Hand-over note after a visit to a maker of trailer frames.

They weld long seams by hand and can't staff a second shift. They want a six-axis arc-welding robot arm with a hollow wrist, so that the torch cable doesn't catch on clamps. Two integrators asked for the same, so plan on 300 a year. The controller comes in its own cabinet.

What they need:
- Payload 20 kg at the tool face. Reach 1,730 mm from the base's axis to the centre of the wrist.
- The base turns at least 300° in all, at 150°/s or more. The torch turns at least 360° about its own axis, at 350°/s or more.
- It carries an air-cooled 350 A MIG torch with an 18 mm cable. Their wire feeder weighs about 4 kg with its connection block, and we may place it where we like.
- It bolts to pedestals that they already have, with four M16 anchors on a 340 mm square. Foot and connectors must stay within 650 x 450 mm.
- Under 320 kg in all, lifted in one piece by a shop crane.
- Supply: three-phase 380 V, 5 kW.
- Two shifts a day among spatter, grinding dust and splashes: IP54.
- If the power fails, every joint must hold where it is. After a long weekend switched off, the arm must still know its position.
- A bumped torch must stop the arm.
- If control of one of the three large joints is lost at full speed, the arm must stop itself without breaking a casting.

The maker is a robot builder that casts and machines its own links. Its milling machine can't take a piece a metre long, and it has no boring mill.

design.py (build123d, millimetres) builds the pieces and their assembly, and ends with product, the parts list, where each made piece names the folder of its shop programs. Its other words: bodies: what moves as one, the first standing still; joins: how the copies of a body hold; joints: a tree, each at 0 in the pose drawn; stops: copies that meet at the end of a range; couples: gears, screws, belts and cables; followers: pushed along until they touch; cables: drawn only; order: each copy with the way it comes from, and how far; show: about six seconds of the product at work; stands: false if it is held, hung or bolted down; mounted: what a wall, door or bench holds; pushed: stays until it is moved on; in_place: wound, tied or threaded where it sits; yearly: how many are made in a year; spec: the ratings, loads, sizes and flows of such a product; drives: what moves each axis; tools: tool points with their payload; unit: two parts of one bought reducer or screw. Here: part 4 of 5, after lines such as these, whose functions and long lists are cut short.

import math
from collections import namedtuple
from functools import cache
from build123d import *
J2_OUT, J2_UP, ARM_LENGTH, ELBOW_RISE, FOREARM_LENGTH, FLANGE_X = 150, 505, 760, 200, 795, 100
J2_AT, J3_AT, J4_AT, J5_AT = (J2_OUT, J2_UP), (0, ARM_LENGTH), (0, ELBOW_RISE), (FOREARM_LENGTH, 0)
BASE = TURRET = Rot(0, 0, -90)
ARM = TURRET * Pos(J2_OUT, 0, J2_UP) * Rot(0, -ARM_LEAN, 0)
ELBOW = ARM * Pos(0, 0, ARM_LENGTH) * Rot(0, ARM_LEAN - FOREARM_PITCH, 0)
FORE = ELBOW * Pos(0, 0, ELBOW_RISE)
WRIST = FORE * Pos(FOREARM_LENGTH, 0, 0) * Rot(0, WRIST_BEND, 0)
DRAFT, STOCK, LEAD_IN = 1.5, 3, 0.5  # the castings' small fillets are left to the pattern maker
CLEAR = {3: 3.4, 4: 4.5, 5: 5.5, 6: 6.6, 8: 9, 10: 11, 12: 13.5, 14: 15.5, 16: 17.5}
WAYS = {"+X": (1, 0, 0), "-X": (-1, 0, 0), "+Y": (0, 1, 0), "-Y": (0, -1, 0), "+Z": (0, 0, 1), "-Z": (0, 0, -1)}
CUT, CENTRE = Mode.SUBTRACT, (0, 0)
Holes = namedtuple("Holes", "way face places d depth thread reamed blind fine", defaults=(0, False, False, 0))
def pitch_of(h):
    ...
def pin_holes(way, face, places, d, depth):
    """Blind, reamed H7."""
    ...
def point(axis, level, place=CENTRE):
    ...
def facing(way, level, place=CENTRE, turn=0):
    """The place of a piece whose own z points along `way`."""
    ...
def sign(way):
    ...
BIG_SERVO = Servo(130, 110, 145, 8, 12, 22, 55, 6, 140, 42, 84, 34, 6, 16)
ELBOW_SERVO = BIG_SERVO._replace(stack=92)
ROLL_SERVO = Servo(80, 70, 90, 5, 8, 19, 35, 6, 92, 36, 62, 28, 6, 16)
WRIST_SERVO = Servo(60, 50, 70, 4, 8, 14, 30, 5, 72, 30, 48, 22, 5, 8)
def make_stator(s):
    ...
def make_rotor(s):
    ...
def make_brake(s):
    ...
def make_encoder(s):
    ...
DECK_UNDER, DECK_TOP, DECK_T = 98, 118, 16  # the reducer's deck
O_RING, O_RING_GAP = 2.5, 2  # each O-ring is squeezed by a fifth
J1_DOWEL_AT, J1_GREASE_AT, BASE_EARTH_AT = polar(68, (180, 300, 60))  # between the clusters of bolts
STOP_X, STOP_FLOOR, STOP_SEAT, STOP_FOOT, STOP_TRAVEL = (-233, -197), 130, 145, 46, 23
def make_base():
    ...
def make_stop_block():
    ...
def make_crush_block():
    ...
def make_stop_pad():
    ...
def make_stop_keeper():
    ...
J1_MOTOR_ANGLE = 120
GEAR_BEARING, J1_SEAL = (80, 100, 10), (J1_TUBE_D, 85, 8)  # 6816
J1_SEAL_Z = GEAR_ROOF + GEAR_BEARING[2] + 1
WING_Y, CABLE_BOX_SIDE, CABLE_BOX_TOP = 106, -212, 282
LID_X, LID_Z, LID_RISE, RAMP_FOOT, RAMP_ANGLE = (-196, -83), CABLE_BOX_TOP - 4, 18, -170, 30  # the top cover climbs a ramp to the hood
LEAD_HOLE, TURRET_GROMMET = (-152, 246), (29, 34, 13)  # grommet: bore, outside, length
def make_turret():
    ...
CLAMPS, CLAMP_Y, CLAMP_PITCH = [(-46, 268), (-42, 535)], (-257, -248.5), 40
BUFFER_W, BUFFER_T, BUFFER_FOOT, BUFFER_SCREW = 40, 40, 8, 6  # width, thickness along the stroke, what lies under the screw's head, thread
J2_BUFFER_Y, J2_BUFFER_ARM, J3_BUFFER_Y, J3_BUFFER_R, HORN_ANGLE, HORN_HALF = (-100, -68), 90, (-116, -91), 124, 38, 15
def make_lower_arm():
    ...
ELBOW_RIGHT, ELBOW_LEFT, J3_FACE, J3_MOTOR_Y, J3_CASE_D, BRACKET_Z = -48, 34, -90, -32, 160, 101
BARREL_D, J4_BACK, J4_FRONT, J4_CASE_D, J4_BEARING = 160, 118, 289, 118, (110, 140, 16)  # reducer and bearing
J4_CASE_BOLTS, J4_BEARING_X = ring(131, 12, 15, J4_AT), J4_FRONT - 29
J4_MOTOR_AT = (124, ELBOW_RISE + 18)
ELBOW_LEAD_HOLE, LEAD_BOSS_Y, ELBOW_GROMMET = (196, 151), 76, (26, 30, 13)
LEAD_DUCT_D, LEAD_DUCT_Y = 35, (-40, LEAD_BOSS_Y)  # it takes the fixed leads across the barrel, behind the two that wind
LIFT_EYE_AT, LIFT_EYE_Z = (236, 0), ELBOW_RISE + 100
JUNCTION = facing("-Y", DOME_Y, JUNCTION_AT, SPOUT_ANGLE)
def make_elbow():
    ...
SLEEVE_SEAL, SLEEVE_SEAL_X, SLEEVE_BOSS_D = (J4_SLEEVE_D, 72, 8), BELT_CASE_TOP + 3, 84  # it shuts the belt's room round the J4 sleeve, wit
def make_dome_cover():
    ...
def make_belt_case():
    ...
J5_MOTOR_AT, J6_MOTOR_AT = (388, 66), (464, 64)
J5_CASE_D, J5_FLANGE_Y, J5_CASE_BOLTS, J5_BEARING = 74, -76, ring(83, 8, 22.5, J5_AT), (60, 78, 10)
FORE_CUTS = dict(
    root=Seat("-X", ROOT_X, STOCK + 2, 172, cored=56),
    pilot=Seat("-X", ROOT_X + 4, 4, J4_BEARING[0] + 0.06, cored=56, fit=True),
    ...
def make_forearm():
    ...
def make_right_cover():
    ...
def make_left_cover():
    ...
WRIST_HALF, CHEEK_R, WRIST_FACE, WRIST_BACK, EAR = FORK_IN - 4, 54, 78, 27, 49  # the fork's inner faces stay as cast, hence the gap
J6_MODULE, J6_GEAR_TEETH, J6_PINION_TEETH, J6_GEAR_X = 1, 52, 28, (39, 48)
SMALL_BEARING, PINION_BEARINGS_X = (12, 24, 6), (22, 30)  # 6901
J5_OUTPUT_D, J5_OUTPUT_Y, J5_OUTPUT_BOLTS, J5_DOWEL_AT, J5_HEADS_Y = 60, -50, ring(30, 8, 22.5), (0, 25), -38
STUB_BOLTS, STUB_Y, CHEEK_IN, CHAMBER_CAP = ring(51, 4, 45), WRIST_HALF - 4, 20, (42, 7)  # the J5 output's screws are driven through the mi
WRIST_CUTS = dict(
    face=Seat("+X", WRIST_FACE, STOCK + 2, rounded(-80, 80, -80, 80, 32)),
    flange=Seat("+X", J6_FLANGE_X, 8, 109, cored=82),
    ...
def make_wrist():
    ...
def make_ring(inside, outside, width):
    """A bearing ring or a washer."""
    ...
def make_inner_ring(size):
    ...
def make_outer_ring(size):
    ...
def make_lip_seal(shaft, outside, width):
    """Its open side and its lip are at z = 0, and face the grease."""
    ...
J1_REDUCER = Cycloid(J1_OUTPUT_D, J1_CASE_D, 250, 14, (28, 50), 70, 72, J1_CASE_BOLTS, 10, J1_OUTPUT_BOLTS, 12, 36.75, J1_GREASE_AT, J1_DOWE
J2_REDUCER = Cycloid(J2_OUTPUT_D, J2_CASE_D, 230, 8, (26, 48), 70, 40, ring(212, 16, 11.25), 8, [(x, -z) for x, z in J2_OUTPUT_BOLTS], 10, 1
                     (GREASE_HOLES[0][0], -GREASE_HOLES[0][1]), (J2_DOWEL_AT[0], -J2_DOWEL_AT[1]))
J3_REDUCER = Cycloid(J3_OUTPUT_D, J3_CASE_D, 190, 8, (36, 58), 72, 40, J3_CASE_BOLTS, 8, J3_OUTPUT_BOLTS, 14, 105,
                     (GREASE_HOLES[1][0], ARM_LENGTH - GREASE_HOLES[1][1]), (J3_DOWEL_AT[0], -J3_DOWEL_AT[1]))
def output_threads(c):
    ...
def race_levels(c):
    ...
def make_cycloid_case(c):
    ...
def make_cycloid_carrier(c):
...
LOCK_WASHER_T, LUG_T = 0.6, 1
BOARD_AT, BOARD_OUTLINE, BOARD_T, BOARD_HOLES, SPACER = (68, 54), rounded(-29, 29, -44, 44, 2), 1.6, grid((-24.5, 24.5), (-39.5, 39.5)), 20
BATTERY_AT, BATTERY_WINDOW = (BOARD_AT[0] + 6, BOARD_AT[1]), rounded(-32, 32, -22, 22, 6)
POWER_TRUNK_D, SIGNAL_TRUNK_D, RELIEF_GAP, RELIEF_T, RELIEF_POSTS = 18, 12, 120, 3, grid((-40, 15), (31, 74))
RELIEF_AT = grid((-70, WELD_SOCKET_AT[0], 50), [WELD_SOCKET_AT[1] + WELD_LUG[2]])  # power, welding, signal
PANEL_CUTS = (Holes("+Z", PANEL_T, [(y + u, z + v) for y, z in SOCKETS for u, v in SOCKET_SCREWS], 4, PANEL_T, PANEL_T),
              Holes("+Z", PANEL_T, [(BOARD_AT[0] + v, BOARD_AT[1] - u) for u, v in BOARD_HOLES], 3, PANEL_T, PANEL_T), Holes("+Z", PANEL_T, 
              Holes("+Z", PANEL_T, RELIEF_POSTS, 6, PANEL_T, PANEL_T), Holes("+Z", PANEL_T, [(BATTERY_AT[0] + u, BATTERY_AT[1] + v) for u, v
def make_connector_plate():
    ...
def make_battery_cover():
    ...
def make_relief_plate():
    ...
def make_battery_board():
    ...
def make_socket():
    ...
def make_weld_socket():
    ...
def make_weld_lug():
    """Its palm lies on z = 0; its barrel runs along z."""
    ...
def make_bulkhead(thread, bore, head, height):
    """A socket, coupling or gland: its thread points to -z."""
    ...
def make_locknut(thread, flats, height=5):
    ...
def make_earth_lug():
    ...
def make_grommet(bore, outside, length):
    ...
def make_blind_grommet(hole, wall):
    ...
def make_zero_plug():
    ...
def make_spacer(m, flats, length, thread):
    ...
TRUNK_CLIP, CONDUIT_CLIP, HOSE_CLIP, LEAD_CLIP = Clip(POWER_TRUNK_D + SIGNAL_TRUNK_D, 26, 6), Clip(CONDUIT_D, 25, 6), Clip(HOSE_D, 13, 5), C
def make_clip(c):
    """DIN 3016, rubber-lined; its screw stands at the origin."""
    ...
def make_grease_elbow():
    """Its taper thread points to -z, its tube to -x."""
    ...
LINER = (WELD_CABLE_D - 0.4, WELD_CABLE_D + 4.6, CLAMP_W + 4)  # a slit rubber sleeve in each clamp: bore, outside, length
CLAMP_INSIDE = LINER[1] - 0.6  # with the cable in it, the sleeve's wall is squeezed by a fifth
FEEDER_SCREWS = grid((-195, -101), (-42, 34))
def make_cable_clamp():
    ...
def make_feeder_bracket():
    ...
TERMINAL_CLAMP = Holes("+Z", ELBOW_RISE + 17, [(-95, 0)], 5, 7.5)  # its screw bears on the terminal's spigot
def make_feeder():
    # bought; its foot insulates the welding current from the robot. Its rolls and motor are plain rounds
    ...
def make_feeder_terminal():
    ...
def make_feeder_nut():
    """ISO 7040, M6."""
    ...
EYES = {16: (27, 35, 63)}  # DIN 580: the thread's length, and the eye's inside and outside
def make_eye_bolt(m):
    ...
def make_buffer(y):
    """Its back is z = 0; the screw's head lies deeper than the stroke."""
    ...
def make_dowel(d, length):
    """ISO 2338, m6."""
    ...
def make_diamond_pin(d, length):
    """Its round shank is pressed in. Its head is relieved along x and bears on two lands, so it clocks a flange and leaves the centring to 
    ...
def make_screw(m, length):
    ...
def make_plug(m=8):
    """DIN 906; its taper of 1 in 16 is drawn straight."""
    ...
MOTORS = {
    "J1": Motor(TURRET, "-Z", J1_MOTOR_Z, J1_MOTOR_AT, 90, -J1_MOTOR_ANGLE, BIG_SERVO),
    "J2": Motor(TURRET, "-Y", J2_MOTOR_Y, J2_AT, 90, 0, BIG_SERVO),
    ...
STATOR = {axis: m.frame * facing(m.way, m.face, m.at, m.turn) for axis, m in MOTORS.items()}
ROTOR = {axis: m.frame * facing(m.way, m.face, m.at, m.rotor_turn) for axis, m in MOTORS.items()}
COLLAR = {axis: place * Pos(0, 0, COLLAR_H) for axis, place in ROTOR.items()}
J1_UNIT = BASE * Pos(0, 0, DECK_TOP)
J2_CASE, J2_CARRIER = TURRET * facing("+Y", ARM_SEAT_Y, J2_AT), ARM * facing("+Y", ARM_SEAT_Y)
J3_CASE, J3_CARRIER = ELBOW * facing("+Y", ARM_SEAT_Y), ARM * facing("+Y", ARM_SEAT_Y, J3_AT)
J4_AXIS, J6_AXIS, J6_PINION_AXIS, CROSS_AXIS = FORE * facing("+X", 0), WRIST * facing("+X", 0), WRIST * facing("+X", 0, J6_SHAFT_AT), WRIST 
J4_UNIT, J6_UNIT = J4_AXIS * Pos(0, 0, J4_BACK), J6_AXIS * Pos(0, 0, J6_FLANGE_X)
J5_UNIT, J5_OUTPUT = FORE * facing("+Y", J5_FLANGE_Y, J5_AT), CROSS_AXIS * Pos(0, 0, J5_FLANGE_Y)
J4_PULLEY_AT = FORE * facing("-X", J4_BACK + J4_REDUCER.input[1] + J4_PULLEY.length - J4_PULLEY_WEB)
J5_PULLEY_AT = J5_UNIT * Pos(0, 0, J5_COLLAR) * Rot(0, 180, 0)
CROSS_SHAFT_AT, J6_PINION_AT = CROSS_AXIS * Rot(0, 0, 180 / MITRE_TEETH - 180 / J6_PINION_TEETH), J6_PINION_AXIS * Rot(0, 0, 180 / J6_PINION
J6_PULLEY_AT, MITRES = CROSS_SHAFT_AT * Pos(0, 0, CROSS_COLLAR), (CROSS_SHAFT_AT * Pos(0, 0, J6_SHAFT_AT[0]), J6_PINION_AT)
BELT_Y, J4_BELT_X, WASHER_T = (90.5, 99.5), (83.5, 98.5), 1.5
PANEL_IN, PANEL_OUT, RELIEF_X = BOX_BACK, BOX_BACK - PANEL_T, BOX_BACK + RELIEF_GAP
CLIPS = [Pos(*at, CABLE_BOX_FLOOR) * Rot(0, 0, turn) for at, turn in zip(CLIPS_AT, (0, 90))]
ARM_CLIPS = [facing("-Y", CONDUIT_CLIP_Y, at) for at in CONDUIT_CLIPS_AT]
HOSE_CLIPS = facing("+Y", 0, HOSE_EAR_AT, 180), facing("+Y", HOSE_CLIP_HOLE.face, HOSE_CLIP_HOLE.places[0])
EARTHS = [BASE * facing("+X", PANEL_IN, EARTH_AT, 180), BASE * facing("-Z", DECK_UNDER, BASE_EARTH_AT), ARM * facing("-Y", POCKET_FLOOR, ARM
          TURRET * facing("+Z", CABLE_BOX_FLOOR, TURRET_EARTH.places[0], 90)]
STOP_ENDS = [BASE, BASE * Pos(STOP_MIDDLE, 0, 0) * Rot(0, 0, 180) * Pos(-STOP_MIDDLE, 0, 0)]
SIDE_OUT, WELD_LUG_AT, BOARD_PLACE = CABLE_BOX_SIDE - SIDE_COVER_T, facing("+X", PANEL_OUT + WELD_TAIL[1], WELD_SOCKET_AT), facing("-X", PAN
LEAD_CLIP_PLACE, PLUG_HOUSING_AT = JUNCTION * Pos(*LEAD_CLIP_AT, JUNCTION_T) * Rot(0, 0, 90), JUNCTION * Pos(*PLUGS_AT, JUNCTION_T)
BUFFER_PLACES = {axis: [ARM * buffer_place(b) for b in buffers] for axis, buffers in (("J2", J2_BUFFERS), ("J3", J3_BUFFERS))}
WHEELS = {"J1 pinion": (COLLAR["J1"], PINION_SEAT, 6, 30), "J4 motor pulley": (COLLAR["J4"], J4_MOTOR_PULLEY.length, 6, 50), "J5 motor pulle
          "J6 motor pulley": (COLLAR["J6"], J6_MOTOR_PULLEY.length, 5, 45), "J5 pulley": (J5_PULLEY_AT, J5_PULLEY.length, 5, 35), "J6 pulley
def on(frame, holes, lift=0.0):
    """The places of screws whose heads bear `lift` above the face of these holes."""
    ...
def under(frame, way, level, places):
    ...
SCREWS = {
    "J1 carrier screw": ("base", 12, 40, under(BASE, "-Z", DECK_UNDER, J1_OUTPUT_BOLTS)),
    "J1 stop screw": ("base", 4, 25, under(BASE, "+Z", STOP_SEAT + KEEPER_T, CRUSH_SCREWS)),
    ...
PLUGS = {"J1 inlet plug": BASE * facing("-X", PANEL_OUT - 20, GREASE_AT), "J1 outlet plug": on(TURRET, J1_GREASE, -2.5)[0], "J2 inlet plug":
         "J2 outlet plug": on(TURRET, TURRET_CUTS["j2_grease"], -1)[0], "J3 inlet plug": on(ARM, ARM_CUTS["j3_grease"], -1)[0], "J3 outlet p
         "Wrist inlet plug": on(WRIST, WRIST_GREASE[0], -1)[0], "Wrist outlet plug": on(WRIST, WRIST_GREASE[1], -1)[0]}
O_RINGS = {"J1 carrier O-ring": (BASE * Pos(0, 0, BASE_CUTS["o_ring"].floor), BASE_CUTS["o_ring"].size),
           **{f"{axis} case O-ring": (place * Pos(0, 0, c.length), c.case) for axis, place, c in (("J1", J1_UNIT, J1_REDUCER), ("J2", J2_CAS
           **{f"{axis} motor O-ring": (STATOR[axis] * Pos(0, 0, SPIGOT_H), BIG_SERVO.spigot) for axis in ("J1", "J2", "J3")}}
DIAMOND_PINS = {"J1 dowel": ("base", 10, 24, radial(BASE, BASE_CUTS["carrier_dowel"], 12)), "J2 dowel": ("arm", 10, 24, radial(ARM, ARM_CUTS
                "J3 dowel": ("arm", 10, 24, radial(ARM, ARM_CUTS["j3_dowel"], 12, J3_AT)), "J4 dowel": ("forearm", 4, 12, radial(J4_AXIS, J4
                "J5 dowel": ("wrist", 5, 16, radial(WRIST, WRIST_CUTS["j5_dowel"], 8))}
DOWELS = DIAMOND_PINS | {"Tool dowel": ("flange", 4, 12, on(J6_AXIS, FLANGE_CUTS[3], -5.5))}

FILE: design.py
def dowels(name):
    body, d, length, places = DOWELS[name]
    return [place * (make_diamond_pin if name in DIAMOND_PINS else make_dowel)(d, length) for place in places]


def o_ring(name):
    place, outside = O_RINGS[name]
    return place * Pos(0, 0, O_RING_GAP / 2) * make_o_ring(outside)


def screws(name):
    body, m, length, places = SCREWS[name]
    return [place * make_screw(m, length) for place in places]


def end_washer(name):
    place, length, m, d = WHEELS[name]
    return place * Pos(0, 0, length) * make_ring(CLEAR[m], d, WASHER_T)


def main_bearings(place, c):
    bearing = make_main_bearing(c)
    return [place * Pos(0, 0, z) * bearing for z in race_levels(c)]


if __name__ == "__main__":
    socket, spacer, clamp, mitre, plate, plug = make_socket(), make_spacer(3, 5.5, SPACER, 6.5), make_cable_clamp(), make_mitre_gear(), make_wrist_motor_plate(), make_plug()
    small_inner, small_outer, input_gear = make_inner_ring(SMALL_BEARING), make_outer_ring(SMALL_BEARING), make_input_gear()
    shims, post, feeder_nut, crush_block, stop_pad = make_ring(*SHIMS), make_spacer(6, 10, RELIEF_GAP, 12), make_feeder_nut(), make_crush_block(), make_stop_pad()
    coupling, coupling_nut, lock_washer, lug = make_bulkhead(GAS_THREAD, 8, 19, 20), make_locknut(GAS_THREAD, 19), make_ring(5.3, 10, LOCK_WASHER_T), make_earth_lug()
    gear_inner, gear_outer, conduit_clip, hose_clip = make_inner_ring(GEAR_BEARING), make_outer_ring(GEAR_BEARING), make_clip(CONDUIT_CLIP), make_clip(HOSE_CLIP)
    j2_buffer, j3_buffer, lead_plug = make_buffer(J2_BUFFER_Y), make_buffer(J3_BUFFER_Y), make_lead_plug()
    liner, mitre_key, mitre_washer = make_ring(*LINER), make_key(J6_PINION_CUTS[1]), make_ring(*MITRE_WASHER)
    gland, gland_nut, small_grommet, clip = make_bulkhead(GLAND_THREAD, POWER_TRUNK_D + 0.4, 30, 18), make_locknut(GLAND_THREAD, 30), make_grommet(*ELBOW_GROMMET), make_clip(TRUNK_CLIP)
    assembly = Compound(children=[
        BASE * make_base(),  # Base-1
        BASE * make_stop_block(),  # Stop block-1
        *[place * crush_block for place in STOP_ENDS],  # Crush block
        *[place * stop_pad for place in STOP_ENDS],  # Stop pad
        BASE * Pos(0, 0, STOP_SEAT) * make_stop_keeper(),  # Stop keeper-1
        BASE * facing("-Z", DECK_UNDER, J1_GREASE_AT) * make_grease_elbow(),  # Grease elbow-1
        BASE * facing("+X", PANEL_OUT) * make_connector_plate(),  # Connector plate-1
        BASE * facing("-X", PANEL_OUT, SOCKETS[0]) * socket,  # Power socket-1
        BASE * facing("-X", PANEL_OUT, SOCKETS[1]) * socket,  # Signal socket-1
        BASE * facing("-X", PANEL_OUT, WELD_SOCKET_AT) * make_weld_socket(),  # Welding socket-1
        BASE * WELD_LUG_AT * make_weld_lug(),  # Welding lug-1
        BASE * facing("+X", PANEL_IN, WELD_SOCKET_AT) * make_locknut(WELD_THREAD, 32),  # Welding socket nut-1
        BASE * facing("-X", PANEL_OUT, GAS_AT) * coupling,  # Gas coupling-1
        BASE * facing("+X", PANEL_IN, GAS_AT) * coupling_nut,  # Gas coupling nut-1
        BASE * facing("-X", PANEL_OUT, GREASE_AT) * coupling,  # Grease coupling-1
        BASE * facing("+X", PANEL_IN, GREASE_AT) * coupling_nut,  # Grease coupling nut-1
        *[place * lock_washer for place in EARTHS],  # Earth lock washer
        *[place * Pos(0, 0, LOCK_WASHER_T) * lug for place in EARTHS],  # Earth lug
        BASE * facing("+X", PANEL_IN + LOCK_WASHER_T + LUG_T, EARTH_AT) * make_locknut(5, 8, 4.7),  # Earth nut-1
        *[place * spacer for place in under(BASE, "+X", PANEL_IN, PANEL_CUTS[1].places)],  # Board spacer
        BASE * BOARD_PLACE * make_battery_board(),  # Battery board-1
        BASE * facing("-X", PANEL_OUT, BATTERY_AT) * make_battery_cover(),  # Battery cover-1
        *[place * post for place in under(BASE, "+X", PANEL_IN, RELIEF_POSTS)],  # Relief post
        BASE * facing("+X", RELIEF_X) * make_relief_plate(),  # Relief plate-1
        *[place * gland for place in [TURRET * facing("-Y", SIDE_OUT, GLAND_AT), *under(BASE, "+X", RELIEF_X + RELIEF_T, RELIEF_AT)]],  # Cable gland
        *[place * gland_nut for place in [TURRET * facing("+Y", CABLE_BOX_SIDE, GLAND_AT), *under(BASE, "-X", RELIEF_X, RELIEF_AT)]],  # Cable gland nut
        BASE * Pos(0, 0, J1_TUBE_Z[0]) * make_j1_tube(),  # J1 cable tube-1
        BASE * Pos(0, 0, J1_TUBE_Z[1] - 10) * make_grommet(J1_TUBE_BORE - 4, J1_TUBE_BORE, 13),  # J1 tube grommet-1
        J1_UNIT * make_cycloid_carrier(J1_REDUCER),  # J1 reducer carrier-1
        J1_UNIT * make_cycloid_case(J1_REDUCER),  # J1 reducer case-1
        *main_bearings(J1_UNIT, J1_REDUCER),  # J1 main bearing
        output_seal(J1_UNIT, J1_REDUCER),  # J1 output seal-1
        TURRET * Rot(0, 0, J1_MOTOR_ANGLE) * make_centre_gear(),  # J1 centre gear-1
        *[TURRET * Pos(0, 0, z) * gear_inner for z in GEAR_BEARINGS_Z],  # Gear bearing inner ring
        *[TURRET * Pos(0, 0, z) * gear_outer for z in GEAR_BEARINGS_Z],  # Gear bearing outer ring
        TURRET * make_turret(),  # Turret-1
        TURRET * Pos(0, 0, J1_SEAL_Z) * make_lip_seal(*J1_SEAL),  # J1 tube seal-1
        COLLAR["J1"] * make_j1_pinion(),  # J1 pinion-1
        TURRET * facing("-Y", CABLE_BOX_SIDE) * make_side_cover(),  # Turret side cover-1
        TURRET * Pos(0, 0, LID_Z) * make_top_cover(),  # Turret top cover-1
        TURRET * facing("-Y", SIDE_OUT, SPARE_HOLE) * make_blind_grommet(SPARE_HOLE_D, SIDE_COVER_T),  # Blind grommet-1
        TURRET * CLIPS[0] * clip,  # Harness clip-1
        *[place * conduit_clip for place in (TURRET * CLIPS[1], *[ARM * at for at in ARM_CLIPS])],  # Conduit clip
        *[frame * place * hose_clip for frame, place in zip((TURRET, ARM), HOSE_CLIPS)],  # Hose clip
        TURRET * facing("+Y", 12, LEAD_HOLE) * make_grommet(*TURRET_GROMMET),  # Lead grommet-1
        J2_CASE * make_cycloid_case(J2_REDUCER),  # J2 reducer case-1
        J2_CARRIER * make_cycloid_carrier(J2_REDUCER),  # J2 reducer carrier-1
        *main_bearings(J2_CASE, J2_REDUCER),  # J2 main bearing
        output_seal(J2_CASE, J2_REDUCER),  # J2 output seal-1
        COLLAR["J2"] * input_gear,  # J2 input gear-1
        ARM * make_lower_arm(),  # Lower arm-1
        *[ARM * facing("-Y", y, at) * clamp for at, y in zip(CLAMPS, CLAMP_Y)],  # Cable clamp
        *[ARM * Pos(x, y - CLAMP_INSIDE / 2, z - LINER[2] / 2) * liner for (x, z), y in zip(CLAMPS, CLAMP_Y)],  # Clamp liner
        *[place * j2_buffer for place in BUFFER_PLACES["J2"]],  # J2 buffer
        *[place * j3_buffer for place in BUFFER_PLACES["J3"]],  # J3 buffer
        J3_CARRIER * make_cycloid_carrier(J3_REDUCER),  # J3 reducer carrier-1
        J3_CASE * make_cycloid_case(J3_REDUCER),  # J3 reducer case-1
        *main_bearings(J3_CASE, J3_REDUCER),  # J3 main bearing
        output_seal(J3_CASE, J3_REDUCER),  # J3 output seal-1
        COLLAR["J3"] * input_gear,  # J3 input gear-1
        ELBOW * make_elbow(),  # Elbow housing-1
        ELBOW * facing("+Y", LEAD_BOSS_Y - 10, ELBOW_LEAD_HOLE) * small_grommet,  # Small grommet-1
        ELBOW * facing("+Y", LEAD_DUCT_Y[0], ELBOW_LEAD_HOLE) * make_lead_duct(),  # Lead duct-1
        ELBOW * Pos(*LIFT_EYE_AT, LIFT_EYE_Z) * make_eye_bolt(16),  # Lifting eye-1
        ELBOW * JUNCTION * make_harness_bracket(),  # Harness bracket-1
        ELBOW * PLUG_HOUSING_AT * make_plug_housing(),  # Harness connector-1
        *[ELBOW * PLUG_HOUSING_AT * Pos(-PLUG_DEPTH, 0, z) * lead_plug for z in PLUG_LEVELS],  # Wrist lead plug
        ELBOW * LEAD_CLIP_PLACE * make_clip(LEAD_CLIP),  # Lead clip-1
        ELBOW * JUNCTION * FITTING_AT * make_conduit_fitting(),  # Conduit fitting-1
        ELBOW * JUNCTION * FITTING_AT * facing("-Z", -JUNCTION_T) * gland_nut,  # Conduit fitting nut-1
        J4_AXIS * make_coil_guide(),  # Coil guide-1
        ELBOW * make_dome_cover(),  # Dome cover-1
        ELBOW * make_belt_case(),  # Belt case-1
        J4_AXIS * Pos(0, 0, SLEEVE_SEAL_X) * make_lip_seal(*SLEEVE_SEAL),  # J4 sleeve seal-1
        ELBOW * make_feeder_bracket(),  # Feeder bracket-1
        ELBOW * make_feeder(),  # Wire feeder-1
        *[place * feeder_nut for place in under(ELBOW, "-Z", BRACKET_Z, FEEDER_SCREWS)],  # Feeder nut
        ELBOW * make_feeder_terminal(),  # Feeder terminal-1
        J4_UNIT * make_wave_case(J4_REDUCER),  # J4 reducer case-1
        J4_UNIT * Pos(0, 0, J4_REDUCER.rollers) * make_rollers(J4_REDUCER),  # J4 crossed-roller bearing-1
        J4_UNIT * make_wave_output(J4_REDUCER, J4_OUTPUT_THREADS),  # J4 reducer output-1
        J4_UNIT * make_hollow_input(J4_REDUCER, J4_INPUT_THREADS),  # J4 wave generator-1
        J4_AXIS * make_j4_shaft(),  # J4 shaft-1
        J4_AXIS * Pos(0, 0, J4_BEARING_X - 8) * make_lead_tie(),  # Lead tie-1
        J4_AXIS * make_slot_grommet(),  # Slot grommet-1

        J4_AXIS * Pos(0, 0, J4_SLEEVE_X[0]) * make_j4_sleeve(),  # J4 sleeve-1
        J4_AXIS * Pos(0, 0, J4_BEARING_X) * make_inner_ring(J4_BEARING),  # J4 bearing inner ring-1
        J4_AXIS * Pos(0, 0, J4_BEARING_X) * make_outer_ring(J4_BEARING),  # J4 bearing outer ring-1
        J4_AXIS * Pos(0, 0, J4_FRONT - J4_SEAL[2] - LEAD_IN) * make_lip_seal(*J4_SEAL),  # J4 seal-1
        ELBOW * facing("+X", J4_BACK - J4_PLATE_T, J4_MOTOR_AT) * make_j4_motor_plate(),  # J4 motor plate-1
        COLLAR["J4"] * make_pulley(J4_MOTOR_PULLEY),  # J4 motor pulley-1
        J4_PULLEY_AT * make_pulley(J4_PULLEY),  # J4 pulley-1
        ELBOW * make_belt("X", *J4_BELT_X, (J4_AT, J4_PULLEY), (J4_MOTOR_AT, J4_MOTOR_PULLEY)),  # J4 belt-1
        FORE * make_forearm(),  # Forearm-1
        FORE * make_right_cover(),  # Right cover-1
        FORE * make_left_cover(),  # Left cover-1
        on(FORE, FORE_CUTS["j5_zero"])[0] * make_zero_plug(),  # J5 zero plug-1
        *[STATOR[axis] * plate for axis in ("J5", "J6")],  # Wrist motor plate
        COLLAR["J5"] * make_pulley(J5_MOTOR_PULLEY),  # J5 motor pulley-1
        J5_PULLEY_AT * make_pulley(J5_PULLEY),  # J5 pulley-1
        FORE * make_belt("Y", -BELT_Y[1], -BELT_Y[0], (J5_AT, J5_PULLEY), (J5_MOTOR_AT, J5_MOTOR_PULLEY)),  # J5 belt-1
        COLLAR["J6"] * make_pulley(J6_MOTOR_PULLEY),  # J6 motor pulley-1
        J6_PULLEY_AT * make_pulley(J6_PULLEY),  # J6 pulley-1
        FORE * make_belt("Y", *BELT_Y, (J5_AT, J6_PULLEY), (J6_MOTOR_AT, J6_MOTOR_PULLEY)),  # J6 belt-1
        J5_UNIT * make_wave_case(J5_REDUCER),  # J5 reducer case-1
        J5_UNIT * Pos(0, 0, J5_REDUCER.rollers) * make_rollers(J5_REDUCER),  # J5 crossed-roller bearing-1
        J5_OUTPUT * make_wave_output(J5_REDUCER, J5_OUTPUT_THREADS, pin_holes("+Z", J5_OUTPUT_THREADS.face, [(J5_DOWEL_AT[0], -J5_DOWEL_AT[1])], 5, 8.5)),  # J5 reducer output-1
        J5_UNIT * make_j5_input(),  # J5 wave generator-1
        CROSS_AXIS * Pos(0, 0, J5_BEARING_Y) * make_inner_ring(J5_BEARING),  # J5 bearing inner ring-1
        CROSS_AXIS * Pos(0, 0, J5_BEARING_Y) * make_outer_ring(J5_BEARING),  # J5 bearing outer ring-1
        WRIST * make_wrist(),  # Wrist body-1
        CROSS_AXIS * make_stub(),  # Stub axle-1
        CROSS_AXIS * Pos(0, 0, STUB_END) * make_bearing_retainer(),  # Bearing retainer-1
        CROSS_AXIS * Pos(0, 0, MITRE_SEAT + 1) * make_lip_seal(*CROSS_SEAL),  # Cross shaft seal-1
        CROSS_AXIS * Pos(0, 0, CHEEK_IN + 1) * make_chamber_cap(),  # Chamber cap-1
        CROSS_SHAFT_AT * make_cross_shaft(),  # Cross shaft-1
        CROSS_SHAFT_AT * make_key(CROSS_SHAFT_CUTS[1]),  # Cross shaft key-1
        *[CROSS_AXIS * Pos(0, 0, y) * small_inner for y in CROSS_BEARINGS_Y],  # Sealed bearing inner ring
        *[J6_PINION_AXIS * Pos(0, 0, x) * small_inner for x in PINION_BEARINGS_X],  # Small bearing inner ring
        *[CROSS_AXIS * Pos(0, 0, y) * small_outer for y in CROSS_BEARINGS_Y],  # Sealed bearing outer ring
        *[J6_PINION_AXIS * Pos(0, 0, x) * small_outer for x in PINION_BEARINGS_X],  # Small bearing outer ring
        *[place * mitre for place in MITRES],  # Mitre gear
        *[place * Pos(0, 0, MITRE_BACK) * shims for place in MITRES],  # Mitre shims
        *[place * mitre_key for place in MITRES],  # Mitre key
        *[place * Pos(0, 0, MITRE_FRONT - MITRE_WASHER[2]) * mitre_washer for place in MITRES],  # Mitre washer
        J6_PINION_AT * make_j6_pinion(),  # J6 pinion-1
        J6_PINION_AXIS * make_pinion_cartridge(),  # Pinion cartridge-1
        J6_PINION_AXIS * Pos(0, 0, RIB_X[0]) * make_ring(*BEARING_SPACER),  # Bearing spacer-1
        J6_AXIS * Pos(0, 0, J6_GEAR_X[0]) * make_j6_gear(),  # J6 gear-1
        J6_UNIT * make_wave_case(J6_REDUCER),  # J6 reducer case-1
        J6_UNIT * Pos(0, 0, J6_REDUCER.rollers) * make_rollers(J6_REDUCER),  # J6 crossed-roller bearing-1
        J6_UNIT * make_wave_output(J6_REDUCER, J6_OUTPUT_THREADS),  # J6 reducer output-1
        J6_UNIT * make_hollow_input(J6_REDUCER),  # J6 wave generator-1
        J6_AXIS * facing("-Z", WRIST_CUTS["seal"].floor + TUBE_SEAL[2]) * make_lip_seal(*TUBE_SEAL),  # J6 tube seal-1
        J6_AXIS * Pos(0, 0, WRIST_FACE) * make_wrist_plate(),  # Wrist plate-1
        J6_AXIS * Pos(0, 0, WRIST_FACE + J6_SEAL_FLOOR) * make_lip_seal(*J6_SEAL),  # J6 seal-1
        J6_AXIS * make_tool_flange(),  # Tool flange-1
        J6_AXIS * Pos(0, 0, J6_TUBE_X[0]) * make_j6_tube(),  # J6 cable tube-1
        WRIST * facing("-X", J6_TUBE_X[0] + 10) * small_grommet,  # Small grommet-2
        ELBOW * facing("-Y", LEAD_DUCT_Y[0] + 10, ELBOW_LEAD_HOLE) * small_grommet,  # Small grommet-3
        *[ELBOW * JUNCTION * Pos(*at, JUNCTION_T - 10) * small_grommet for at in (FIXED_LEADS_AT, WRIST_LEADS_AT)],  # Small grommet
        WRIST * make_torch_mount(),  # Torch mount-1
        WRIST * make_shock_sensor(),  # Shock sensor-1
        WRIST * make_torch_boot(),  # Torch boot-1
        WRIST * make_neck_clamp(),  # Neck clamp-1
        WRIST * make_neck(),  # Gooseneck-1
        WRIST * NECK_END * make_insulator(),  # Nozzle seat-1
        WRIST * NECK_END * make_nozzle(),  # Gas nozzle-1
        WRIST * NECK_END * make_contact_tip(),  # Contact tip-1
        WRIST * make_cable_nut(),  # Torch cable nut-1
        WRIST * make_cable_ferrule(),  # Torch cable ferrule-1
        WRIST * make_cable_boot(),  # Torch cable boot-1
        STATOR["J1"] * make_stator(BIG_SERVO),  # J1 motor stator-1
        ROTOR["J1"] * make_rotor(BIG_SERVO),  # J1 motor rotor-1
        STATOR["J1"] * make_brake(BIG_SERVO),  # J1 motor brake-1
        STATOR["J1"] * make_encoder(BIG_SERVO),  # J1 motor encoder-1
        STATOR["J2"] * make_stator(BIG_SERVO),  # J2 motor stator-1
        ROTOR["J2"] * make_rotor(BIG_SERVO),  # J2 motor rotor-1
        STATOR["J2"] * make_brake(BIG_SERVO),  # J2 motor brake-1
        STATOR["J2"] * make_encoder(BIG_SERVO),  # J2 motor encoder-1
        STATOR["J3"] * make_stator(ELBOW_SERVO),  # J3 motor stator-1
        ROTOR["J3"] * make_rotor(ELBOW_SERVO),  # J3 motor rotor-1
        STATOR["J3"] * make_brake(ELBOW_SERVO),  # J3 motor brake-1
        STATOR["J3"] * make_encoder(ELBOW_SERVO),  # J3 motor encoder-1
        STATOR["J4"] * make_stator(ROLL_SERVO),  # J4 motor stator-1
        ROTOR["J4"] * make_rotor(ROLL_SERVO),  # J4 motor rotor-1
        STATOR["J4"] * make_brake(ROLL_SERVO),  # J4 motor brake-1
        STATOR["J4"] * make_encoder(ROLL_SERVO),  # J4 motor encoder-1
        STATOR["J5"] * make_stator(WRIST_SERVO),  # J5 motor stator-1
        ROTOR["J5"] * make_rotor(WRIST_SERVO),  # J5 motor rotor-1
        STATOR["J5"] * make_brake(WRIST_SERVO),  # J5 motor brake-1
        STATOR["J5"] * make_encoder(WRIST_SERVO),  # J5 motor encoder-1
        STATOR["J6"] * make_stator(WRIST_SERVO),  # J6 motor stator-1
        ROTOR["J6"] * make_rotor(WRIST_SERVO),  # J6 motor rotor-1
        STATOR["J6"] * make_brake(WRIST_SERVO),  # J6 motor brake-1
        STATOR["J6"] * make_encoder(WRIST_SERVO),  # J6 motor encoder-1
        o_ring("J1 carrier O-ring"),  # J1 carrier O-ring-1
        o_ring("J1 case O-ring"),  # J1 case O-ring-1
        o_ring("J2 case O-ring"),  # J2 case O-ring-1
        o_ring("J3 case O-ring"),  # J3 case O-ring-1
        o_ring("J1 motor O-ring"),  # J1 motor O-ring-1
        o_ring("J2 motor O-ring"),  # J2 motor O-ring-1
        o_ring("J3 motor O-ring"),  # J3 motor O-ring-1
        PLUGS["J1 inlet plug"] * plug,  # J1 inlet plug-1
        PLUGS["J1 outlet plug"] * plug,  # J1 outlet plug-1
        PLUGS["J2 inlet plug"] * plug,  # J2 inlet plug-1
        PLUGS["J2 outlet plug"] * plug,  # J2 outlet plug-1
        PLUGS["J3 inlet plug"] * plug,  # J3 inlet plug-1
        PLUGS["J3 outlet plug"] * plug,  # J3 outlet plug-1
        PLUGS["Wrist inlet plug"] * plug,  # Wrist inlet plug-1
        PLUGS["Wrist outlet plug"] * plug,  # Wrist outlet plug-1
        *dowels("J1 dowel"),  # J1 dowel
        *dowels("J2 dowel"),  # J2 dowel
        *dowels("J3 dowel"),  # J3 dowel
        *dowels("J4 dowel"),  # J4 dowel
        *dowels("J5 dowel"),  # J5 dowel
        *dowels("Tool dowel"),  # Tool dowel
        end_washer("J1 pinion"),  # J1 pinion washer-1
        end_washer("J4 motor pulley"),  # J4 motor pulley washer-1
        end_washer("J5 motor pulley"),  # J5 motor pulley washer-1
        end_washer("J6 motor pulley"),  # J6 motor pulley washer-1
        end_washer("J5 pulley"),  # J5 pulley washer-1
        end_washer("J6 pulley"),  # J6 pulley washer-1
        *screws("J1 carrier screw"),  # J1 carrier screw
        *screws("J1 stop screw"),  # J1 stop screw
        *screws("Keeper screw"),  # Keeper screw
        *screws("Base earth screw"),  # Base earth screw
        *screws("Relief screw"),  # Relief screw
        *screws("Connector plate screw"),  # Connector plate screw
        *screws("Socket screw"),  # Socket screw
        *screws("Board screw"),  # Board screw
        *screws("Battery cover screw"),  # Battery cover screw
        *screws("Earth screw"),  # Earth screw
        *screws("J1 case screw"),  # J1 case screw
        *screws("J1 motor screw"),  # J1 motor screw
        *screws("J2 motor screw"),  # J2 motor screw
        *screws("J2 case screw"),  # J2 case screw
        *screws("Side cover screw"),  # Side cover screw
        *screws("Top cover screw"),  # Top cover screw
        *screws("Clip screw"),  # Clip screw
        *screws("Welding lug screw"),  # Welding lug screw
        *screws("Lead clip screw"),  # Lead clip screw
        *screws("Ear clip screw"),  # Ear clip screw
        *screws("Hose clip screw"),  # Hose clip screw
        *screws("Conduit clip screw"),  # Conduit clip screw
        *screws("Turret earth screw"),  # Turret earth screw
        *screws("Arm earth screw"),  # Arm earth screw
        *screws("J2 buffer screw"),  # J2 buffer screw
        *screws("J2 arm screw"),  # J2 arm screw
        *screws("J3 arm screw"),  # J3 arm screw
        *screws("Clamp screw"),  # Clamp screw
        *screws("J3 case screw"),  # J3 case screw
        *screws("J3 buffer screw"),  # J3 buffer screw
        *screws("Harness bracket screw"),  # Harness bracket screw
        *screws("Harness connector screw"),  # Harness connector screw
        *screws("J3 motor screw"),  # J3 motor screw
        *screws("Coil guide screw"),  # Coil guide screw
        *screws("J4 case screw"),  # J4 case screw
        *screws("J4 plate screw"),  # J4 plate screw
        *screws("J4 motor screw"),  # J4 motor screw
        *screws("Belt case screw"),  # Belt case screw
        *screws("Dome screw"),  # Dome screw
        *screws("Bracket screw"),  # Bracket screw
        *screws("Feeder screw"),  # Feeder screw
        *screws("Terminal screw"),  # Terminal screw
        *screws("J4 pulley screw"),  # J4 pulley screw
        *screws("J4 shaft screw"),  # J4 shaft screw
        *screws("Forearm screw"),  # Forearm screw
        *screws("J5 case screw"),  # J5 case screw
        *screws("J5 plate screw"),  # J5 plate screw
        *screws("J6 plate screw"),  # J6 plate screw
        *screws("J5 motor screw"),  # J5 motor screw
        *screws("J6 motor screw"),  # J6 motor screw
        *screws("Right cover screw"),  # Right cover screw
        *screws("Left cover screw"),  # Left cover screw
        *screws("J5 output screw"),  # J5 output screw
        *screws("Stub screw"),  # Stub screw
        *screws("Cartridge screw"),  # Cartridge screw
        *screws("Mitre gear screw"),  # Mitre gear screw
        *screws("J6 case screw"),  # J6 case screw
        *screws("Wrist plate screw"),  # Wrist plate screw
        *screws("Flange screw"),  # Flange screw
        *screws("Mount screw"),  # Mount screw
        *screws("Pinch screw"),  # Pinch screw
        *screws("J2 gear screw"),  # J2 gear screw
        *screws("J3 gear screw"),  # J3 gear screw
        *screws("J1 pinion screw"),  # J1 pinion screw
        *screws("J4 motor pulley screw"),  # J4 motor pulley screw
        *screws("J5 motor pulley screw"),  # J5 motor pulley screw
        *screws("J6 motor pulley screw"),  # J6 motor pulley screw
        *screws("J5 pulley screw"),  # J5 pulley screw
        *screws("J6 pulley screw"),  # J6 pulley screw
    ])


# ---------------------------------------------------------------- the product
def spot(frame, *p):
    return [round(v, 3) for v in (frame * Pos(*p)).position]


def heading(frame, *d):
    return [round(v, 6) for v in ((frame * Pos(*d)).position - frame.position).normalized()]


def made(name, material, finish):
    return {name: {"folder": name.lower().replace(" ", "_"), "material": material, "finish": finish}}


def bought(what, finish, grams, *holes, male=()):
    threads = [{"male": False, "d": h.d, "pitch": pitch_of(h), "from": list(point(h.way, h.face, p)), "to": list(point(h.way, h.face - sign(h.way) * (h.thread or h.depth), p))}
               for h in holes for p in h.places]
    threads += [{"male": outside, "d": d, "pitch": pitch, "from": [0, 0, a], "to": [0, 0, b]} for outside, d, pitch, a, b in male]
    return {"bought": what, "finish": finish, "grams": grams, **({"threads": threads} if threads else {})}


def servo_pieces(axis, what, grams):
    s = MOTORS[axis].servo
    return {f"{axis} motor stator": bought(what, BLACK, 0.56 * grams), f"{axis} motor rotor": bought(what, "steel", 0.26 * grams, Holes("+Z", s.shaft_length, [CENTRE], s.end_screw, 18)),
            f"{axis} motor brake": bought(what, BLACK, 0.15 * grams), f"{axis} motor encoder": bought(what, BLACK, 0.03 * grams)}


def cycloid_pieces(axis, c, what, grams, gear, gear_grams):
    return {f"{axis} reducer case": bought(what, "steel", 0.3 * grams), f"{axis} reducer carrier": bought(what, "steel", 0.56 * grams, output_threads(c)),
            f"{axis} main bearing": bought(what, "steel", 0.04 * grams), f"{axis} output seal": bought(what, "black rubber", 0.004 * grams), f"{axis} {gear}": bought(what, "steel", gear_grams)}


def wave_pieces(axis, what, grams, output=(), generator=()):
    return {f"{axis} reducer case": bought(what, "steel", 0.4 * grams), f"{axis} crossed-roller bearing": bought(what, "steel", 50),
            f"{axis} reducer output": bought(what, "steel", 0.38 * grams, *output), f"{axis} wave generator": bought(what, "steel", 0.18 * grams, *generator)}


def copies(*names):
    return [f"{name}-{k + 1}" for name in names for k in range(len(FASTENERS[name][3]) if name in FASTENERS else COUNTS.get(name, 1))]


def motor(axis, *parts):
    return [f"{axis} motor {part}" for part in parts or ("stator", "rotor", "brake", "encoder")]


def put(names, frame=None, way=None, travel=0):
    listed = [c for name in ([names] if isinstance(names, str) else names) for c in ([name] if name[0] == "@" or name[-2] == "-" else copies(name))]
    return {"put": listed, **({"from": heading(frame, *WAYS[way]), "travel": travel} if frame else {})}


def drive_in(*names):
    return [put(name, SCREWS[name][3][0], "+Z", SCREWS[name][2] + 2) for name in names]


def pin_in(name):
    return put(name, DOWELS[name][3][0], "+Z", DOWELS[name][2])


def earth(k, travel=12):
    return [put(f"{name}-{k + 1}", EARTHS[k], "+Z", travel) for name in ("Earth lock washer", "Earth lug")]


def fit_mitre(k):
    """Shims, key, gear, washer and screw go on a shaft's nose."""
    return [put(f"Mitre shims-{k + 1}", MITRES[k], "-Z", 15), put(f"Mitre key-{k + 1}", MITRES[k], "+Y", 4),
            *[put(f"{name}-{k + 1}", MITRES[k], "-Z", 15) for name in ("Mitre gear", "Mitre washer", "Mitre gear screw")]]


def rings(name, k):
    return [f"{name} inner ring-{k}", f"{name} outer ring-{k}"]


def plug_in(*names):
    return [put(name, PLUGS[name], "+Z", 25) for name in names]


def group(name, *steps):
    return {"group": name, "steps": list(steps)}


def wheel(name):
    place, length = WHEELS[name][:2]
    return put(name, place, "+Z", length + 2)


def wheel_end(name):
    return [put(f"{name} washer", WHEELS[name][0], "+Z", 5), *drive_in(f"{name} screw")]


def hinge(name, parent, child, place, limits=None, pose=0):
    return {"name": name, "type": "hinge", "on": parent, "moves": child, "at": spot(place, 0, 0, 0), "axis": heading(place, 0, 0, 1), **({"range": [a - pose for a in limits]} if limits else {})}


def cable(d, finish, *points):
    """Each point: its body, its place and its direction in that link's frame."""
    return {"d": d, "finish": finish, "through": [[body, spot(FRAMES[body], *p), heading(FRAMES[body], *way)] for body, p, way in points]}


def in_clamp(k):
    return "arm", point("Y", CLAMP_Y[k] - CLAMP_INSIDE / 2, CLAMPS[k]), Z


def in_clip(body, place, clip, way, aside=0):
    return body, spot(place, -clip.offset - aside, 0, clip.d / 2 + 3), heading(place, 0, way, 0)


def in_gland(k):
    return [("base", (RELIEF_X + x, *RELIEF_AT[k]), X) for x in (-9, 21)]


def at_junction(u, v, height, way):
    return "elbow", spot(JUNCTION, u, v, height), heading(JUNCTION, *way)


def at_lug(body, k):
    place = FRAMES[body].inverse() * EARTHS[k]
    return body, spot(place, -17, 0, 3.8), heading(place, *BACK)


def at_fitting(depth, up=0, aside=0):
    """In the conduit's fitting, heading into the dome."""
    place = JUNCTION * FITTING_AT
    return "elbow", spot(place, up, aside, depth), heading(place, *DOWN)


def spiral(x, end):
    """A wrist lead lies like a clock spring between its guide and the J4 shaft's waist; it takes up 160 degrees either way."""
    def turn(k):
        a, r = math.radians(80 + (end - 800) * k / 7), COIL_R[1] - (COIL_R[1] - COIL_R[0]) * k / 7
        return "elbow" if k < 4 else "forearm", (x, r * math.cos(a), r * math.sin(a) + (ELBOW_RISE if k < 4 else 0)), (0.3 * (k == 7), math.sin(a), -math.cos(a))
    return [turn(k) for k in range(8)]


def socket_of(axis, signal):
    """Where a lead meets a motor's plug, and the way that it goes in."""
    m = MOTORS[axis]
    s, local = m.servo, facing(m.way, m.face, m.at, m.turn)
    z = -s.stack - s.brake / 2 if not signal else -s.stack - s.brake - s.cap_length / 2 + 1
    return {"J1": "turret", "J2": "turret", "J3": "elbow", "J4": "elbow"}.get(axis, "forearm"), spot(local, 0, s.frame / 2 + (-1 if signal else s.socket), z), heading(local, 0, -1, 0)


FASTENERS = SCREWS | DOWELS
FRAMES = {"base": BASE, "turret": TURRET, "arm": ARM, "elbow": ELBOW, "forearm": FORE, "wrist": WRIST, "flange": WRIST}
COUNTS = {"Board spacer": 4, "Relief post": 4, "Crush block": 2, "Stop pad": 2, "Feeder nut": 4, "Cable clamp": 2, "Clamp liner": 2, "J2 buffer": 2, "J3 buffer": 2, "Wrist lead plug": 2,
          "Sealed bearing inner ring": 2, "Sealed bearing outer ring": 2, "Small bearing inner ring": 2, "Small bearing outer ring": 2, "Gear bearing inner ring": 2,
          "J1 main bearing": 2, "J2 main bearing": 2, "J3 main bearing": 2}
BLUE, BLACK, GREY, RUBBER = "#1670d8 paint", "#2a2a2c paint", "#56585a paint", "black rubber"
IRON, CAST_ALLOY, BAR_ALLOY, SHEET, SHAFT_STEEL, GEAR_STEEL = "ductile iron", "aluminium A356", "aluminium 6061-T6", "mild steel S235", "steel C45", "case-hardening steel 16MnCr5"
SOFT_ALLOY, ACETAL = "aluminium 1050-H14", "acetal (POM)"
TORCH, FEEDER = "robot MIG torch 350 A, air-cooled, 22 degree neck, with insulated shock sensor and through-arm cable", "four-roll wire feeder 24 V 80 W with gas valve and insulating foot"
WRIST_PLUGS = "two keyed, latching 12-pole connectors, pitch 4.2, 600 V 9 A, in a screw-down housing"
X, Y, Z, BACK, RIGHT, DOWN = (1, 0, 0), (0, 1, 0), (0, 0, 1), (-1, 0, 0), (0, -1, 0), (0, 0, -1)

product = {
    "name": "Six-axis welding robot, 20 kg, 1730 mm",
    "yearly": 300,
    "pieces": {
        **made("Base", IRON, BLUE), **made("Turret", IRON, BLUE), **made("Lower arm", IRON, BLUE),
        **{k: v for name in ("Elbow housing", "Dome cover", "Belt case", "Forearm", "Right cover", "Left cover", "Wrist body") for k, v in made(name, CAST_ALLOY, BLUE).items()},
        **{k: v for name in ("Turret side cover", "Turret top cover", "Connector plate", "Battery cover") for k, v in made(name, SHEET, GREY).items()},
        **made("Feeder bracket", SHEET, "#909396 paint"), **made("Cable clamp", "stainless steel 304", "stainless steel"),
        **{k: v for name in ("J4 motor plate", "Wrist motor plate", "Relief plate", "Bearing retainer", "Stop keeper", "Harness bracket") for k, v in made(name, SHEET, "zinc steel").items()},
        **made("Tool flange", SHAFT_STEEL, "nickel"), **made("Stop block", SHAFT_STEEL, "zinc steel"), **made("Crush block", SOFT_ALLOY, "aluminium"),
        **{k: v for name in ("J1 cable tube", "J4 shaft", "Stub axle", "Cross shaft", "J6 cable tube", "Pinion cartridge") for k, v in made(name, SHAFT_STEEL, "steel").items()},
        **{k: v for name in ("J1 pinion", "J6 pinion", "J6 gear") for k, v in made(name, GEAR_STEEL, "steel").items()},
        **{k: v for name in ("J4 pulley", "J4 sleeve", "Lead duct", "Wrist plate", "Torch mount") for k, v in made(name, BAR_ALLOY, "aluminium").items()},
        **{name: bought(f"timing pulley HTD 5M, {p.teeth} teeth, hard-anodised aluminium, bore {p.bore} with keyway", "aluminium", grams) for name, p, grams in (
            ("J4 motor pulley", J4_MOTOR_PULLEY, 70), ("J5 motor pulley", J5_MOTOR_PULLEY, 28), ("J5 pulley", J5_PULLEY, 19), ("J6 motor pulley", J6_MOTOR_PULLEY, 44), ("J6 pulley", J6_PULLEY, 21))},
        **made("Battery board", "FR4", "green plastic"), **made("Coil guide", ACETAL, "white plastic"),
        **servo_pieces("J1", "AC servo motor 3 kW 380 V 14.3 N m, frame 130, with 24 V brake and absolute encoder", 13000),
        **servo_pieces("J2", "AC servo motor 3 kW 380 V 14.3 N m, frame 130, with 24 V brake and absolute encoder", 13000),
        **servo_pieces("J3", "AC servo motor 2 kW 380 V 6.37 N m, 5000 rpm at most, frame 130, with 24 V brake and absolute encoder", 8500),
        **servo_pieces("J4", "AC servo motor 750 W 380 V 2.4 N m, frame 80, with 24 V brake and absolute encoder", 3200),
        **servo_pieces("J5", "AC servo motor 400 W 380 V 1.27 N m, 6000 rpm at most, frame 60, with 24 V brake and absolute encoder", 1600),
        **servo_pieces("J6", "AC servo motor 400 W 380 V 1.27 N m, 6000 rpm at most, frame 60, with 24 V brake and absolute encoder", 1600),
        **cycloid_pieces("J1", J1_REDUCER, "hollow cycloidal reducer, size 100, 36.75:1, 980 N m, with centre gear", 19500, "centre gear", 2600),
        **cycloid_pieces("J2", J2_REDUCER, "cycloidal reducer, size 125, 121:1, 1225 N m, with input gear", 14000, "input gear", 430),
        **cycloid_pieces("J3", J3_REDUCER, "cycloidal reducer, size 40, 105:1, 412 N m, with input gear", 9300, "input gear", 430),
        **wave_pieces("J4", "large-bore strain wave reducer, size 32, bore 55, 50:1, 43 N m", 3000, [J4_OUTPUT_THREADS], [J4_INPUT_THREADS]),
        **wave_pieces("J5", "high-torque strain wave reducer, size 20, 100:1, 52 N m", 850, [J5_OUTPUT_THREADS], [J5_INPUT_THREADS]),
        **wave_pieces("J6", "large-bore strain wave reducer, size 25, bore 36, 50:1, 22 N m", 1200, output=[J6_OUTPUT_THREADS]),
        **{f"{name} {side} ring": bought(f"ball bearing {kind}, %d x %d x %d" % size, "steel", share * grams) for side, share in (("inner", 0.4), ("outer", 0.6)) for name, kind, size, grams in (
            ("J4 bearing", "6822-2RS C3", J4_BEARING, 500), ("J5 bearing", "6812-2RS C3", J5_BEARING, 105), ("Gear bearing", "6816 C3, open", GEAR_BEARING, 150),
            ("Small bearing", "6901 C3, open", SMALL_BEARING, 10), ("Sealed bearing", "6901-2RS C3", SMALL_BEARING, 11))},
        **{name: {**bought("lip seal NBR %d x %d x %d" % size, RUBBER, round((size[1] ** 2 - size[0] ** 2) * size[2] / 1300)), "material": "rubber NBR"}
           for name, size in (("J1 tube seal", J1_SEAL), ("J4 seal", J4_SEAL), ("J4 sleeve seal", SLEEVE_SEAL), ("J6 seal", J6_SEAL), ("J6 tube seal", TUBE_SEAL), ("Cross shaft seal", CROSS_SEAL))},
        "Chamber cap": {**bought("sealing cap NBR 42 x 7", RUBBER, 9), "material": "rubber NBR"},
        **{f"{axis} buffer": {**bought(f"polyurethane buffer block {BUFFER_W} x {b - a} x {BUFFER_T}, 60 Shore D, with a steel bush for M{BUFFER_SCREW}", RUBBER, round(1.8 * (b - a))), "material": "TPU"}
           for axis, (a, b) in (("J2", J2_BUFFER_Y), ("J3", J3_BUFFER_Y))},
        "Stop pad": {**bought("polyurethane pad 16 x 14 x 6, 92 Shore A", RUBBER, 1.6), "material": "TPU"},
        "Clamp liner": {**bought("slit rubber sleeve for a 17 mm cable, 22 long", RUBBER, 4), "material": "rubber EPDM"},
        **{name: {**bought(f"toothed belt HTD {size}", RUBBER, 30), "material": "rubber CR"} for name, size in (("J4 belt", "465-5M-15"), ("J5 belt", "925-5M-9"), ("J6 belt", "790-5M-9"))},
        "Mitre gear": bought("hardened spiral mitre gear, module 1, 20 teeth, bore 8 with keyway, sold as a pair of both hands", "steel", 18),
        "Cross shaft key": bought("parallel key DIN 6885 A 3 x 3 x 10", "steel", 0.65), "Mitre key": bought("parallel key DIN 6885 A 2 x 2 x 8", "steel", 0.24),
        "Mitre washer": bought("large washer M3 x 11 x 1", "zinc steel", 0.7), "Bearing spacer": bought("ground spacer ring 12 x 15 x 2", "steel", 1),

        **{name: bought(f"diamond locating pin {d} x {length}, hardened and ground, shank p6, head f7", "steel", round(d * d * length / 200, 1)) for name, (body, d, length, places) in DIAMOND_PINS.items()},
        "Tool dowel": {"bought": "ISO2338 %dx%d" % DOWELS["Tool dowel"][1:3]},
        **{f"{name} washer": bought(f"large washer M{m} x {d} x 1.5", "zinc steel", d * d // 110) for name, (place, length, m, d) in WHEELS.items()},
        **{name: {"bought": f"ISO4762 M{m}x{length}", "finish": "blackened steel"} for name, (body, m, length, places) in SCREWS.items()},
        **{name: bought("taper plug DIN 906 M8 x 1", "blackened steel", 2.6, male=[(True, 8, 1, 0, -8)]) for name in PLUGS},
        **{name: {"bought": f"ORING {outside - 2 * O_RING:g}x{O_RING}", "finish": RUBBER, "material": "rubber NBR"} for name, (place, outside) in O_RINGS.items()},
        "Mitre shims": bought("shim rings DIN 988 8 x 14, 2 mm in all", "steel", 1.6), "Feeder nut": {"bought": "ISO7040 M6"},
        "Lifting eye": bought("eye bolt DIN 580 M16, 700 kg", "zinc steel", 280, male=[(True, 16, 2, 0, -EYES[16][0])]),
        "Power socket": bought("heavy-duty connector, bulkhead housing 16B with one lever, 40 contacts 16 A 500 V", "grey paint", 260),
        "Signal socket": bought("heavy-duty connector, bulkhead housing 16B with one lever, 72 contacts 10 A 250 V", "grey paint", 250),
        "Welding socket": bought("welding panel socket 50-70, 400 A, insulated, with M10 terminal", "black plastic", 120, WELD_TERMINAL, male=[(True, WELD_THREAD, 1.5, 0, -12)]),
        "Welding lug": bought("crimp cable lug 70 mm2, M10, angled 90 degrees, with shrink sleeve", "copper", 60),
        "Welding socket nut": bought("lock nut M24 x 1.5", "brass", 15, male=[(False, WELD_THREAD, 1.5, 0, 5)]),
        "Gas coupling": bought("bulkhead gas coupling for 8 mm hose", "brass", 35, male=[(True, GAS_THREAD, 1.5, 0, -12)]),
        "Gas coupling nut": bought("lock nut M14 x 1.5", "brass", 7, male=[(False, GAS_THREAD, 1.5, 0, 5)]),
        "Grease coupling": bought("bulkhead coupling for 6 mm tube, with an M8 x 1 port", "brass", 35, male=[(True, GAS_THREAD, 1.5, 0, -12), (False, 8, 1, 20, 9)]),
        "Grease coupling nut": bought("lock nut M14 x 1.5", "brass", 7, male=[(False, GAS_THREAD, 1.5, 0, 5)]),
        "Grease elbow": bought("swivel push-in elbow M8 x 1 for 6 mm grease tube", "brass", 18, male=[(True, 8, 1, 0, -7)]),
        "Harness connector": bought(WRIST_PLUGS, "white plastic", 18), "Wrist lead plug": bought(WRIST_PLUGS, "white plastic", 7),
        "Conduit fitting": bought("straight conduit fitting M25 x 1.5, for corrugated conduit of 28 mm", "black plastic", 18, male=[(True, FITTING[0], 1.5, 0, -12)]),
        "Conduit fitting nut": bought("lock nut M25 x 1.5", "grey plastic", 4, male=[(False, FITTING[0], 1.5, 0, 5)]),
        "Cable gland": bought("cable gland M25 x 1.5, for 11 to 18 mm", "grey plastic", 20, male=[(True, GLAND_THREAD, 1.5, 0, -12)]),
        "Cable gland nut": bought("lock nut M25 x 1.5", "grey plastic", 4, male=[(False, GLAND_THREAD, 1.5, 0, 5)]),
        "Earth lock washer": bought("toothed lock washer DIN 6798 A 5.3", "zinc steel", 0.3), "Earth lug": bought("crimp ring terminal M5, 4 mm2", "copper", 2), "Earth nut": {"bought": "ISO4032 M5"},
        "Lead grommet": bought("rubber grommet for a 34 mm hole", RUBBER, 6), "Small grommet": bought("rubber grommet for a 30 mm hole", RUBBER, 4),
        "J1 tube grommet": bought("rubber grommet for a 60 mm hole", RUBBER, 9), "Blind grommet": bought("blind rubber grommet for a 20 mm hole", RUBBER, 2),
        "Slot grommet": bought("split oval rubber grommet for a slot of 20 x 44", RUBBER, 4), "J5 zero plug": bought("push-in rubber plug for a 4 mm hole", RUBBER, 0.2),
        **{name: bought(f"cable clip DIN 3016, {c.d} x 15, lined", finish, 8 + c.d // 2)
           for name, c, finish in (("Harness clip", TRUNK_CLIP, "zinc steel"), ("Conduit clip", CONDUIT_CLIP, "blackened steel"), ("Hose clip", HOSE_CLIP, "zinc steel"),
                                   ("Lead clip", LEAD_CLIP, "zinc steel"))},
        "Lead tie": {**bought("cable tie 4.8 x 250", "black plastic", 1.4), "material": "PA66"},
        "Relief post": bought(f"hexagon spacer M6 x {RELIEF_GAP}, male and female", "zinc steel", 80, Holes("+Z", RELIEF_GAP, [CENTRE], 6, 12), male=[(True, 6, 1, 0, -PANEL_T)]),
        "Board spacer": bought(f"hexagon spacer M3 x {SPACER}, male and female", "brass", 4, Holes("+Z", SPACER, [CENTRE], 3, 6.5), male=[(True, 3, 0.5, 0, -PANEL_T)]),
        "Wire feeder": bought(FEEDER, "#48494b paint", 3300, TERMINAL_CLAMP), "Feeder terminal": bought("torch connection block for the feeder, with power lug", "copper", 400),
        "Shock sensor": bought(TORCH, "#f2f2f2 paint", 380), "Torch boot": bought(TORCH, RUBBER, 25), "Neck clamp": bought(TORCH, "copper", 200), "Gooseneck": bought(TORCH, RUBBER, 140),
        "Nozzle seat": bought(TORCH, "copper", 35), "Gas nozzle": bought(TORCH, "#f2f2f2 paint", 55), "Contact tip": bought(TORCH, "copper", 35),
        "Torch cable nut": bought(TORCH, "copper", 60), "Torch cable ferrule": bought(TORCH, "stainless steel", 60), "Torch cable boot": bought(TORCH, RUBBER, 20),
    },
    "bodies": {body: copies(*names, *[name for name in FASTENERS if FASTENERS[name][0] == body]) + extra for body, names, extra in [
        ("base", ["Base"], []), ("J1 stop", ["Stop block"], []),
        ("turret", ["Turret", "J1 reducer case", "J1 main bearing", "J1 output seal", "J1 tube seal", "Turret side cover", "Turret top cover", "Cable gland", "Cable gland nut", "Lead grommet",
                    "Blind grommet", "Harness clip", "J1 case O-ring", "J2 case O-ring", "J1 motor O-ring", "J2 motor O-ring", "J1 outlet plug", "J2 outlet plug",
                    "J2 reducer case", "J2 main bearing", "J2 output seal", *motor("J1", "stator", "brake", "encoder"), *motor("J2", "stator", "brake", "encoder")],
         ["Gear bearing outer ring-2", "Conduit clip-1", "Hose clip-1", "Earth lock washer-4", "Earth lug-4"]),
        ("arm", ["Lower arm", "J2 reducer carrier", "J3 reducer carrier", "J2 inlet plug", "J3 inlet plug", "Cable clamp", "Clamp liner", "J2 buffer", "J3 buffer"],
         ["Conduit clip-2", "Conduit clip-3", "Hose clip-2", "Earth lock washer-3", "Earth lug-3"]),
        ("elbow", ["Elbow housing", "J3 reducer case", "J3 main bearing", "J3 output seal", "Dome cover", "Belt case", "Feeder bracket", "Wire feeder", "Feeder terminal", "J4 reducer case",
                   "Feeder nut", "Small grommet", "J3 case O-ring", "J3 motor O-ring", "J3 outlet plug", "Lead duct", "Lifting eye", "Harness bracket", "Harness connector",
                   "Wrist lead plug", "Lead clip", "Conduit fitting", "Conduit fitting nut", "Coil guide",
                   "J4 crossed-roller bearing", "J4 bearing outer ring", "J4 seal", "J4 sleeve seal", "J4 motor plate", "J4 belt", *motor("J3", "stator", "brake", "encoder"), *motor("J4", "stator", "brake", "encoder")],
         [f"Small grommet-{k}" for k in (3, 4, 5)]),
        ("forearm", ["Forearm", "J4 reducer output", "J4 shaft", "Lead tie", "Slot grommet", "J4 sleeve", "J4 bearing inner ring", "Right cover", "Left cover", "J5 belt", "J6 belt", "J5 reducer case", "J5 crossed-roller bearing",
                     "J5 bearing outer ring", "J5 zero plug", *motor("J5", "stator", "brake", "encoder"), *motor("J6", "stator", "brake", "encoder")], ["Wrist motor plate-1", "Wrist motor plate-2"]),
        ("wrist", ["Wrist body", "J5 reducer output", "J5 bearing inner ring", "Stub axle", "J6 reducer case", "J6 crossed-roller bearing", "J6 tube seal", "Wrist plate", "J6 seal", "Bearing retainer",
                   "Pinion cartridge", "Chamber cap", "Cross shaft seal", "Wrist inlet plug", "Wrist outlet plug", "Sealed bearing outer ring", "Small bearing outer ring"], []),
        ("flange", ["Tool flange", "J6 reducer output", "J6 cable tube", "Torch mount", "Shock sensor", "Torch boot", "Neck clamp", "Gooseneck", "Nozzle seat", "Gas nozzle", "Contact tip",
                    "Torch cable nut", "Torch cable ferrule", "Torch cable boot"], ["Small grommet-2"]),
        ("J1 gear", ["J1 centre gear", "Gear bearing inner ring"], []), ("J1 rotor", ["J1 motor rotor", "J1 pinion", "J1 pinion washer"], []),
        ("J2 rotor", ["J2 motor rotor", "J2 input gear"], []), ("J3 rotor", ["J3 motor rotor", "J3 input gear"], []),
        ("J4 input", ["J4 wave generator", "J4 pulley"], []), ("J5 input", ["J5 wave generator", "J5 pulley", "J5 pulley washer"], []), ("J6 input", ["J6 wave generator", "J6 gear"], []),
        *[(f"{axis} rotor", [f"{axis} motor rotor", f"{axis} motor pulley", f"{axis} motor pulley washer"], []) for axis in ("J4", "J5", "J6")],
        ("J6 shaft", ["Cross shaft", "Cross shaft key", "J6 pulley", "J6 pulley washer", "Sealed bearing inner ring"], ["Mitre gear-1", "Mitre gear screw-1", "Mitre shims-1", "Mitre key-1", "Mitre washer-1"]),
        ("J6 pinion", ["J6 pinion", "Bearing spacer", "Small bearing inner ring"], ["Mitre gear-2", "Mitre gear screw-2", "Mitre shims-2", "Mitre key-2", "Mitre washer-2"])]},
